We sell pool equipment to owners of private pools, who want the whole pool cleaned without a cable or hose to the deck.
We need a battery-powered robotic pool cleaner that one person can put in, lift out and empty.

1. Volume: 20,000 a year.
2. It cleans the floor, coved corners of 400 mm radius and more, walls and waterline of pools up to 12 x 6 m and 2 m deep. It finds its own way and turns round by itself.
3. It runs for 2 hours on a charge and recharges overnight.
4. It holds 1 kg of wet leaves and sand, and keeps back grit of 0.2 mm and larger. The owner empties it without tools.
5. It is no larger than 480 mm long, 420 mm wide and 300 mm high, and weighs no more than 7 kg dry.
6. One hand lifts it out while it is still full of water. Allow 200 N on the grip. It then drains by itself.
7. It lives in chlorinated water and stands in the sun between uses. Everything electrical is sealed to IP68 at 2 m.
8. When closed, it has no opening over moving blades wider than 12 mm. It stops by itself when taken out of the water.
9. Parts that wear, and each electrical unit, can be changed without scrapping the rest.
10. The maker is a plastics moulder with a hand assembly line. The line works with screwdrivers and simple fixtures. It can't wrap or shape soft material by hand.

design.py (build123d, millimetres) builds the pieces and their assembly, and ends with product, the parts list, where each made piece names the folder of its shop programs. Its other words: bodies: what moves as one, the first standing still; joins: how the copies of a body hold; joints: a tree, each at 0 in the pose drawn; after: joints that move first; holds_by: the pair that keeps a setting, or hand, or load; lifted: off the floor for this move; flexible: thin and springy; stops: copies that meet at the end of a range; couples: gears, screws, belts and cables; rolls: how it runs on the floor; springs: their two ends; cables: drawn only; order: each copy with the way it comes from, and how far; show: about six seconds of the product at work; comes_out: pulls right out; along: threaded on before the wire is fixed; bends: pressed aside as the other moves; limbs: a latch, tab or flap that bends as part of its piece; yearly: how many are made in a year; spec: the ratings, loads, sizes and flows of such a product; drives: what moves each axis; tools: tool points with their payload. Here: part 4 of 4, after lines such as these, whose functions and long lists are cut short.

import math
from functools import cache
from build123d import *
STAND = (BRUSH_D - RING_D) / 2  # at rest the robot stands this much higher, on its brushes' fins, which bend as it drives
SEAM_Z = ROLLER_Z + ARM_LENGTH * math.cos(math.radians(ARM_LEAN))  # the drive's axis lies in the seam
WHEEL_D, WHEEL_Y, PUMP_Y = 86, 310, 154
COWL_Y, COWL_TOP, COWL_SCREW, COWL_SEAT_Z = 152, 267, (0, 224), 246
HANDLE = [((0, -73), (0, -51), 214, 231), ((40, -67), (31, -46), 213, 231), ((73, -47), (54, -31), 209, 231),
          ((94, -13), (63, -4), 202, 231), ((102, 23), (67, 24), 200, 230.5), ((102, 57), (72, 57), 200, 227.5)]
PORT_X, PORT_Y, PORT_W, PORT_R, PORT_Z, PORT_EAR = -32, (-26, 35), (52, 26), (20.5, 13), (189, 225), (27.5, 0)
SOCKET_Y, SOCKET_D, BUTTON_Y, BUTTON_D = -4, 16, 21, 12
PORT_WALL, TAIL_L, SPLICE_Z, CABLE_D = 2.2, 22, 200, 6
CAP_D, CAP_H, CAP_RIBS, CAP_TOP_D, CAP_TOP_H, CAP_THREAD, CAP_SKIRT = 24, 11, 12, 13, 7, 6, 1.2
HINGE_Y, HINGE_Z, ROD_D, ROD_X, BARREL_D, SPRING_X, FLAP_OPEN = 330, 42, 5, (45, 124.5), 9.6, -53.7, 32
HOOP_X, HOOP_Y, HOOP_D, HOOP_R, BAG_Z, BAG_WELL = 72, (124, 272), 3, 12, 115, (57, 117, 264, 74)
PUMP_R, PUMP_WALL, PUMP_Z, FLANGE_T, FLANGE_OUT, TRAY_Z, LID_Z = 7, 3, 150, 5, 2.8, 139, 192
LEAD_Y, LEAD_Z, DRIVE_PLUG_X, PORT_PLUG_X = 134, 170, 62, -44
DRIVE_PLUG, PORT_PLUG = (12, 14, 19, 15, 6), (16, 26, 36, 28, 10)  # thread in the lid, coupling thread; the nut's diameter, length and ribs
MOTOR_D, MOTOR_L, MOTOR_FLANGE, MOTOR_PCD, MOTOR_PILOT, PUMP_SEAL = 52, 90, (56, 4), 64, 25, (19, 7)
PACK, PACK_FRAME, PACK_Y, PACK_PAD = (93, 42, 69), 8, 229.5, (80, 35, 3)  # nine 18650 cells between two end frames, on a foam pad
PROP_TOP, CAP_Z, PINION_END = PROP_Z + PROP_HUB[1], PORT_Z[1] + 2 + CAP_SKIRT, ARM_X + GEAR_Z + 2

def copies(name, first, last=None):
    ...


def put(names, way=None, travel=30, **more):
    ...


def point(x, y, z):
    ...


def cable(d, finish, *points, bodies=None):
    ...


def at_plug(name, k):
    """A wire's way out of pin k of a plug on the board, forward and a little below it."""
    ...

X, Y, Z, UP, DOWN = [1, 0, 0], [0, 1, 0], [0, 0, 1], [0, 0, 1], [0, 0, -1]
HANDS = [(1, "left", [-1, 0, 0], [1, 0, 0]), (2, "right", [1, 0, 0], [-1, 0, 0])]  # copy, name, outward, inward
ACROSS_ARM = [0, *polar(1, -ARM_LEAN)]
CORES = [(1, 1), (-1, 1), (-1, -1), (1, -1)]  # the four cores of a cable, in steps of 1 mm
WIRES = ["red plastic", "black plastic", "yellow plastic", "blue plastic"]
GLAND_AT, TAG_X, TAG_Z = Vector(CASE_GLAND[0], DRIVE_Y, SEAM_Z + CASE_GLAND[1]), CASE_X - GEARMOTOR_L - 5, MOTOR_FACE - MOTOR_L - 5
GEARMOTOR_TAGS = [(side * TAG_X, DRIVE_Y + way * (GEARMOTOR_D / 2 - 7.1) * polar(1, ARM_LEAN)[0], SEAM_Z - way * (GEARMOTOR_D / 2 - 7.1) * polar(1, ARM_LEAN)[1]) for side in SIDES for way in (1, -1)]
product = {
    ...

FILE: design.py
    # Water: two intakes of 1350 mm2 each behind the roller (1200 at the ribs for the flaps' screws), their flaps, the bag, the flooded body, the duct and the guard; 12 m3/h, whose jet presses down with 4.1 N.
    #        The plain joints of the cover and the port have no gasket; what leaks in there, about an eighth, passes the bag by
    # Trim: soaked and with the air let out it weighs 1.5 N under water, 0.9 N of it on the roller; the centre of buoyancy lies 15 above the centre of mass.
    #       With the jet the roller bears 3.0 N and pulls 2.1 N. For a turn the halves run against each other, and swing the nose round the free rear wheels.
    # Rails: PACK 10.8 V (9 to 12.6), 113 Wh, 4.8 A running, fused at 7 A (slow) on the board (J1, with the pack's thermistor);
    #        VM behind the main switch Q2, for all three motors; 3.3 V 30 mA from the regulator U1, which VM or the charger feeds;
    #        CHARGE 12.6 V 2 A from the socket, through the port cable, J4, a fuse of 3 A and the switch Q3 and Q4, which conducts only between 0 and 45 C.
    # Pump motor: 3.3 A, 9 A peak; fuse 5 A (fast), logic-level MOSFET Q1 with shunt and flywheel diode; J2 and two wires of 1 mm2.
    # Gearmotors: 0.75 A each, limited to 1.4 A, which the gears bear; H-bridges U3 and U4 with shunts; J3 and the four cores of the drive cable.
    # Power switch: J4 and two cores of the port cable, which carry only Q2's gate current. There is no brake and no encoder.
    # The roller slips long before its motors stall, so the controller U2 finds a wall by the jolt or the tilt at the accelerometer U5, and turns back by a timer
    # if it feels neither. The currents tell it only of a jam and of dry running. It steers by the two roller halves.
    "cables": [
        cable(CABLE_D, "black rubber", (DRIVE_PLUG_X + DRIVE_PLUG[3], LEAD_Y, LEAD_Z), (DRIVE_PLUG_X + 25, LEAD_Y, LEAD_Z), (DRIVE_PLUG_X + 35, LEAD_Y, LEAD_Z), (117, 113, 172), (98, 92, 186), (62, 74, 193),
              tuple(GLAND_AT + (6, 18, 54)), tuple(GLAND_AT + (0, 0, 35)), tuple(GLAND_AT + (0, 0, 15)), tuple(GLAND_AT + (0, 0, -6))),
        cable(CABLE_D, "black rubber", (PORT_PLUG_X - PORT_PLUG[3], LEAD_Y, LEAD_Z), (PORT_PLUG_X - 38, LEAD_Y, LEAD_Z), (PORT_PLUG_X - 48, LEAD_Y, LEAD_Z), (-122, 104, 162), (-104, 58, 148), (-70, 28, 147), (-46, 16, 150),
              (PORT_X - 1, SOCKET_Y + 3, 168), (PORT_X, SOCKET_Y, 184), (PORT_X, SOCKET_Y, PORT_Z[0] + 5), (PORT_X, SOCKET_Y, PORT_Z[1] - TAIL_L)),
        *[cable(1.4, WIRES[k + 2], (PORT_X + x, SOCKET_Y + 1, SPLICE_Z - 2), (PORT_X + x, SOCKET_Y + 8, SPLICE_Z - 2), (PORT_X + x, BUTTON_Y - 5, SPLICE_Z - 2), (PORT_X + x, BUTTON_Y, PORT_Z[1] - TAIL_L)) for k, x in enumerate((-0.9, 0.9))],
        *[cable(1.6, WIRES[k], *at_plug("drive", k), (30.5 + u, 176, LEAD_Z + v), (31 + u, 150, LEAD_Z + v), (42, LEAD_Y + u + 2, LEAD_Z + v), (DRIVE_PLUG_X - 7, LEAD_Y + u, LEAD_Z + v)) for k, (u, v) in enumerate(CORES)],
        *[cable(1.6, WIRES[k], *at_plug("port", k), (-30.5 - u, 176, LEAD_Z + v), (-30 - u, 152, LEAD_Z + v), (-29 - u, LEAD_Y + 6, LEAD_Z + v), (PORT_PLUG_X + 7, LEAD_Y - u, LEAD_Z + v)) for k, (u, v) in enumerate(CORES)],
        *[cable(1.6, WIRES[k], tuple(GLAND_AT + (u, v, -6)), tuple(GLAND_AT + (u, v, -14)), (GLAND_AT.X + math.copysign(9, tag[0]), tag[1], SEAM_Z + 3), tag) for k, ((u, v), tag) in enumerate(zip(CORES, GEARMOTOR_TAGS))],
        *[cable(2.2, WIRES[1 - k], *at_plug("pump", k), (x / 2, 187, PUMP_Z), (x / 2, 186, TAG_Z + 8), (x * 0.8, 174, TAG_Z - 5), (x, PUMP_Y, TAG_Z)) for k, x in enumerate((MOTOR_D / 2 - 7.1, 7.1 - MOTOR_D / 2))],
        # The pack's lead is long enough to be plugged in with the housing standing beside the lid; its loop then hangs in the corner behind the motor.
        *[cable(2.2, WIRES[k], *at_plug("pack", k), (x, 183, 168), (x, 175.5, 156), (x, 175, 135), (x, 175, 116), (x, 181.5, 108), (x, 188, 116), (x, 188, 145), (x, 196, 157), (x, PACK_Y - PACK[1] / 2, 159))
          for k, x in enumerate((-19, -21.5, -24))],
        cable(0.8, "stainless steel", (PORT_X + 2, SOCKET_Y, CAP_Z + CAP_H + CAP_TOP_H + 1), (PORT_X + 12, SOCKET_Y + 1, CAP_Z + 15), (PORT_X + 21, SOCKET_Y + 4, CAP_Z + 4), (PORT_X + 17, SOCKET_Y + 4, PORT_Z[1] + 1.2),
              (PORT_X + SOCKET_D / 2 + 3, SOCKET_Y + 2, PORT_Z[1] + 1), bodies=["cap", *["frame"] * 4]),
    ],
    "order": [
        {"group": "box", "steps": [put("Pump housing-1"), put("Pack pad-1", UP, 70), put("Battery pack-1", UP, 70), put("Gasket-1", UP, 30)]},
        {"group": "grids", "steps": [put("Rear grid-1"), put(copies("Side grid", 1, 2), UP, 30), put(copies("Grid screw", 1, 2), UP), put(copies("Cable tie", 1, 3), in_place="tied")]},
        {"group": "pump unit", "steps": [  # the board's plugs go in before the motor stands in front of them; each shaft seal slides on last, over a fitting sleeve
            put("Pump lid-1"), put("Drive socket-1", X), put("Port socket-1", [-1, 0, 0]), put("Main board-1", DOWN, 40), put(copies("Board screw", 1, 4), DOWN, 45),
            put(["Pump motor-1", "Pump shaft-1"], DOWN, 90), put(copies("Motor screw", 1, 4), DOWN, 110), put("Pump seal-1", UP, 45),
            put("@box", DOWN, 80), put(copies("Housing screw", 1, 10), DOWN, 95), put("Relief valve-1", UP, 15), put("@grids", DOWN, 80), put(copies("Pillar screw", 1, 2), DOWN, 95),
            put("Top grid-1", UP, 40), put(["Left float-1", "Right float-1"], UP, 40), put("Propeller-1", UP), put("Propeller washer-1", UP), put("Propeller screw-1", UP)]},
        *[{"group": f"{hand} drive", "steps": [put(f"{hand.title()} drive case-1"), *([put("Cable gland-1", UP, 15)] if hand == "right" else []), put([f"Gearmotor-{k}", f"Gearmotor shaft-{k}"], inward, 190),
                                               put(copies("Screw seal", 4 * k - 3, 4 * k), out), put(f"Gearmotor plate-{k}", out), *(put(copies(name, 4 * k - 3, 4 * k), out) for name in ("Gearmotor washer", "Gearmotor screw")),
                                               put(f"Drive seal-{k}", out, 20), put(f"Cross pin-{k}", ACROSS_ARM, 40)]} for k, hand, out, inward in HANDS],
        {"group": "drive unit", "steps": [put("@left drive"), put("Case seal-1", X, 15), put("@right drive", X, 20), put(copies("Case screw", 1, 2), X, 180)]},
        *[{"group": f"{hand} pod", "steps": [put(f"{hand.title()} pod-1"), put(f"{hand.title()} louvre-1", Y)]} for _, hand, *_ in HANDS],
        {"group": "handle", "steps": [put("Handle top-1"), put("Handle bottom-1", DOWN, 40), put(copies("Grip screw", 1, 4), DOWN, 35)]},
        {"group": "port", "steps": [put("Port pod-1"), put(["Charging socket-1", "Power switch-1"], UP), put(["Socket nut-1", "Switch nut-1"], DOWN, 40), put("Port potting-1", in_place="poured"), put("Cap seal-1", UP, 15)]},
        {"group": "top", "steps": [
            put("Shell-1"), put(["@left pod"], UP, 70), put(["@right pod"], UP, 70), put(copies("Pod screw", 1, 4), DOWN, 95), put("@handle", UP, 60), put([*copies("Handle screw", 1, 4), *copies("Heel screw", 1, 2)], DOWN, 110),
            put("@port", DOWN, 125), put(copies("Port screw", 1, 2), DOWN, 95), put("Oval insert-1", UP), put("Nose float-1", DOWN, 90), put("@pump unit", DOWN, 135), put(copies("Pump screw", 1, 4), UP, 70),
            put("Outlet guard-1", UP), put("Cowl-1", UP, 50), put("Cowl screw-1", UP, 35), put("Cowl screw-2", DOWN, 130), put("Charging cap-1", UP), put("Tether screw-1", UP)]},
        *[{"group": f"{hand} half", "steps": [put(f"Roller core-{k}"), put(f"Brush-{k}", inward, 115), put(f"Outer ring-{k}", out, 45), put(f"Roller hub-{k}", out, 15)]} for k, hand, out, inward in HANDS],
        {"group": "centre", "steps": [put("Centre hub-1"), put("Centre ring-1", X, 20)]},
        {"group": "roller", "steps": [put("Axle-1"), put("@centre", X, 195), put("@left half", [-1, 0, 0], 180), put("@right half", X, 180)]},
        *[{"group": f"{hand} back", "steps": [put(f"Arm back-{k}"), put(f"Idler pin-{k}", out, 15)]} for k, hand, out, _ in HANDS],
        {"group": "filter", "steps": [put("Filter rim-1"), put("Filter bag-1", UP, 20)]},
        {"group": "bottom", "steps": [put("Bottom cover-1"), put(copies("Latch seal", 1, 2), UP, 20), put(["Left latch-1", "Right latch-1"], UP, 45), put(copies("Latch screw", 1, 2), UP, 40), put(copies("Intake flap", 1, 2), UP, 20),
                                      put(copies("Intake washer", 1, 6), UP, 30), put(copies("Intake screw", 1, 6), UP, 40),
                                      put(copies("Filter hoop", 1, 2), UP, 35), put("@filter", UP, 90)]},
        put("Frame-1"), put("Drain flap-1", Y), put("Flap spring-1", Y), *(put(f"Flap rod-{k}", out, 85) for k, _, out, _ in HANDS),
        put("@drive unit", UP, 50), put("@top", UP, 115), put(copies("Body screw", 1, 5), DOWN, 130), put("Drive plug-1", X, 12), put("Port plug-1", [-1, 0, 0], 24), put("@roller", DOWN, 100),
        *[step for k, hand, out, _ in HANDS for step in (
            put(f"@{hand} back", out), put(f"Back screw-{k}", out), put([f"Pinion-{k}", f"Roller gear-{k}"], out), put(f"Idler-{k}", out), put(f"Arm cover-{k}", out), put(f"Axle washer-{k}", out),
            put([*copies("Arm screw", 4 * k - 3, 4 * k), f"Axle screw-{k}"], out, 35), put([f"Arm disc-{k}", f"Hub cap-{k}"], out), put(f"Disc screw-{k}", out),
            put(f"Collar-{k}", out, 45), put(copies("Collar screw", 3 * k - 2, 3 * k), out, 45), put(f"Wheel-{k}", out, 45), put(f"Wheel washer-{k}", out), put(f"Wheel screw-{k}", out),
            put(f"Wheel face-{k}", out), put(f"Wheel trim-{k}", out))],
        put("@bottom", DOWN, BAG_Z), put(copies("Friction ring", 1, 2), DOWN), put(["Left lever-1", "Right lever-1"], DOWN), put(copies("Lever washer", 1, 2), DOWN), put(copies("Lever screw", 1, 2), DOWN),
    ],
    "show": [
        {"move": {"pump": 720}, "seconds": 0.8},
        {"move": {"roll": 450, "pump": 3600}, "seconds": 2.4, "steady": True},
        {"move": {"roll": 0, "pump": 6480}, "seconds": 2.4, "steady": True},
        {"move": {"drain flap": FLAP_OPEN}, "seconds": 0.5},
        {"move": {"drain flap": 0}, "seconds": 0.4},
    ],
    "spec": {"size": [380, 426, COWL_TOP + STAND], "grams": 6000, "volts": 10.8, "watts": 52, "ip": 68, "run_hours": 2,
             # IP68 holds for the pump unit, the drive unit and the port; the body floods on purpose
             # The handle lifts the robot out while it is still full of water, along the line from the grip to its middle.
             "loads": [{"on": "Handle bottom-1", "newtons": 200, "way": [0, -0.9, 0.44], "at": point(0, -62, HANDLE[0][2])}]},
}
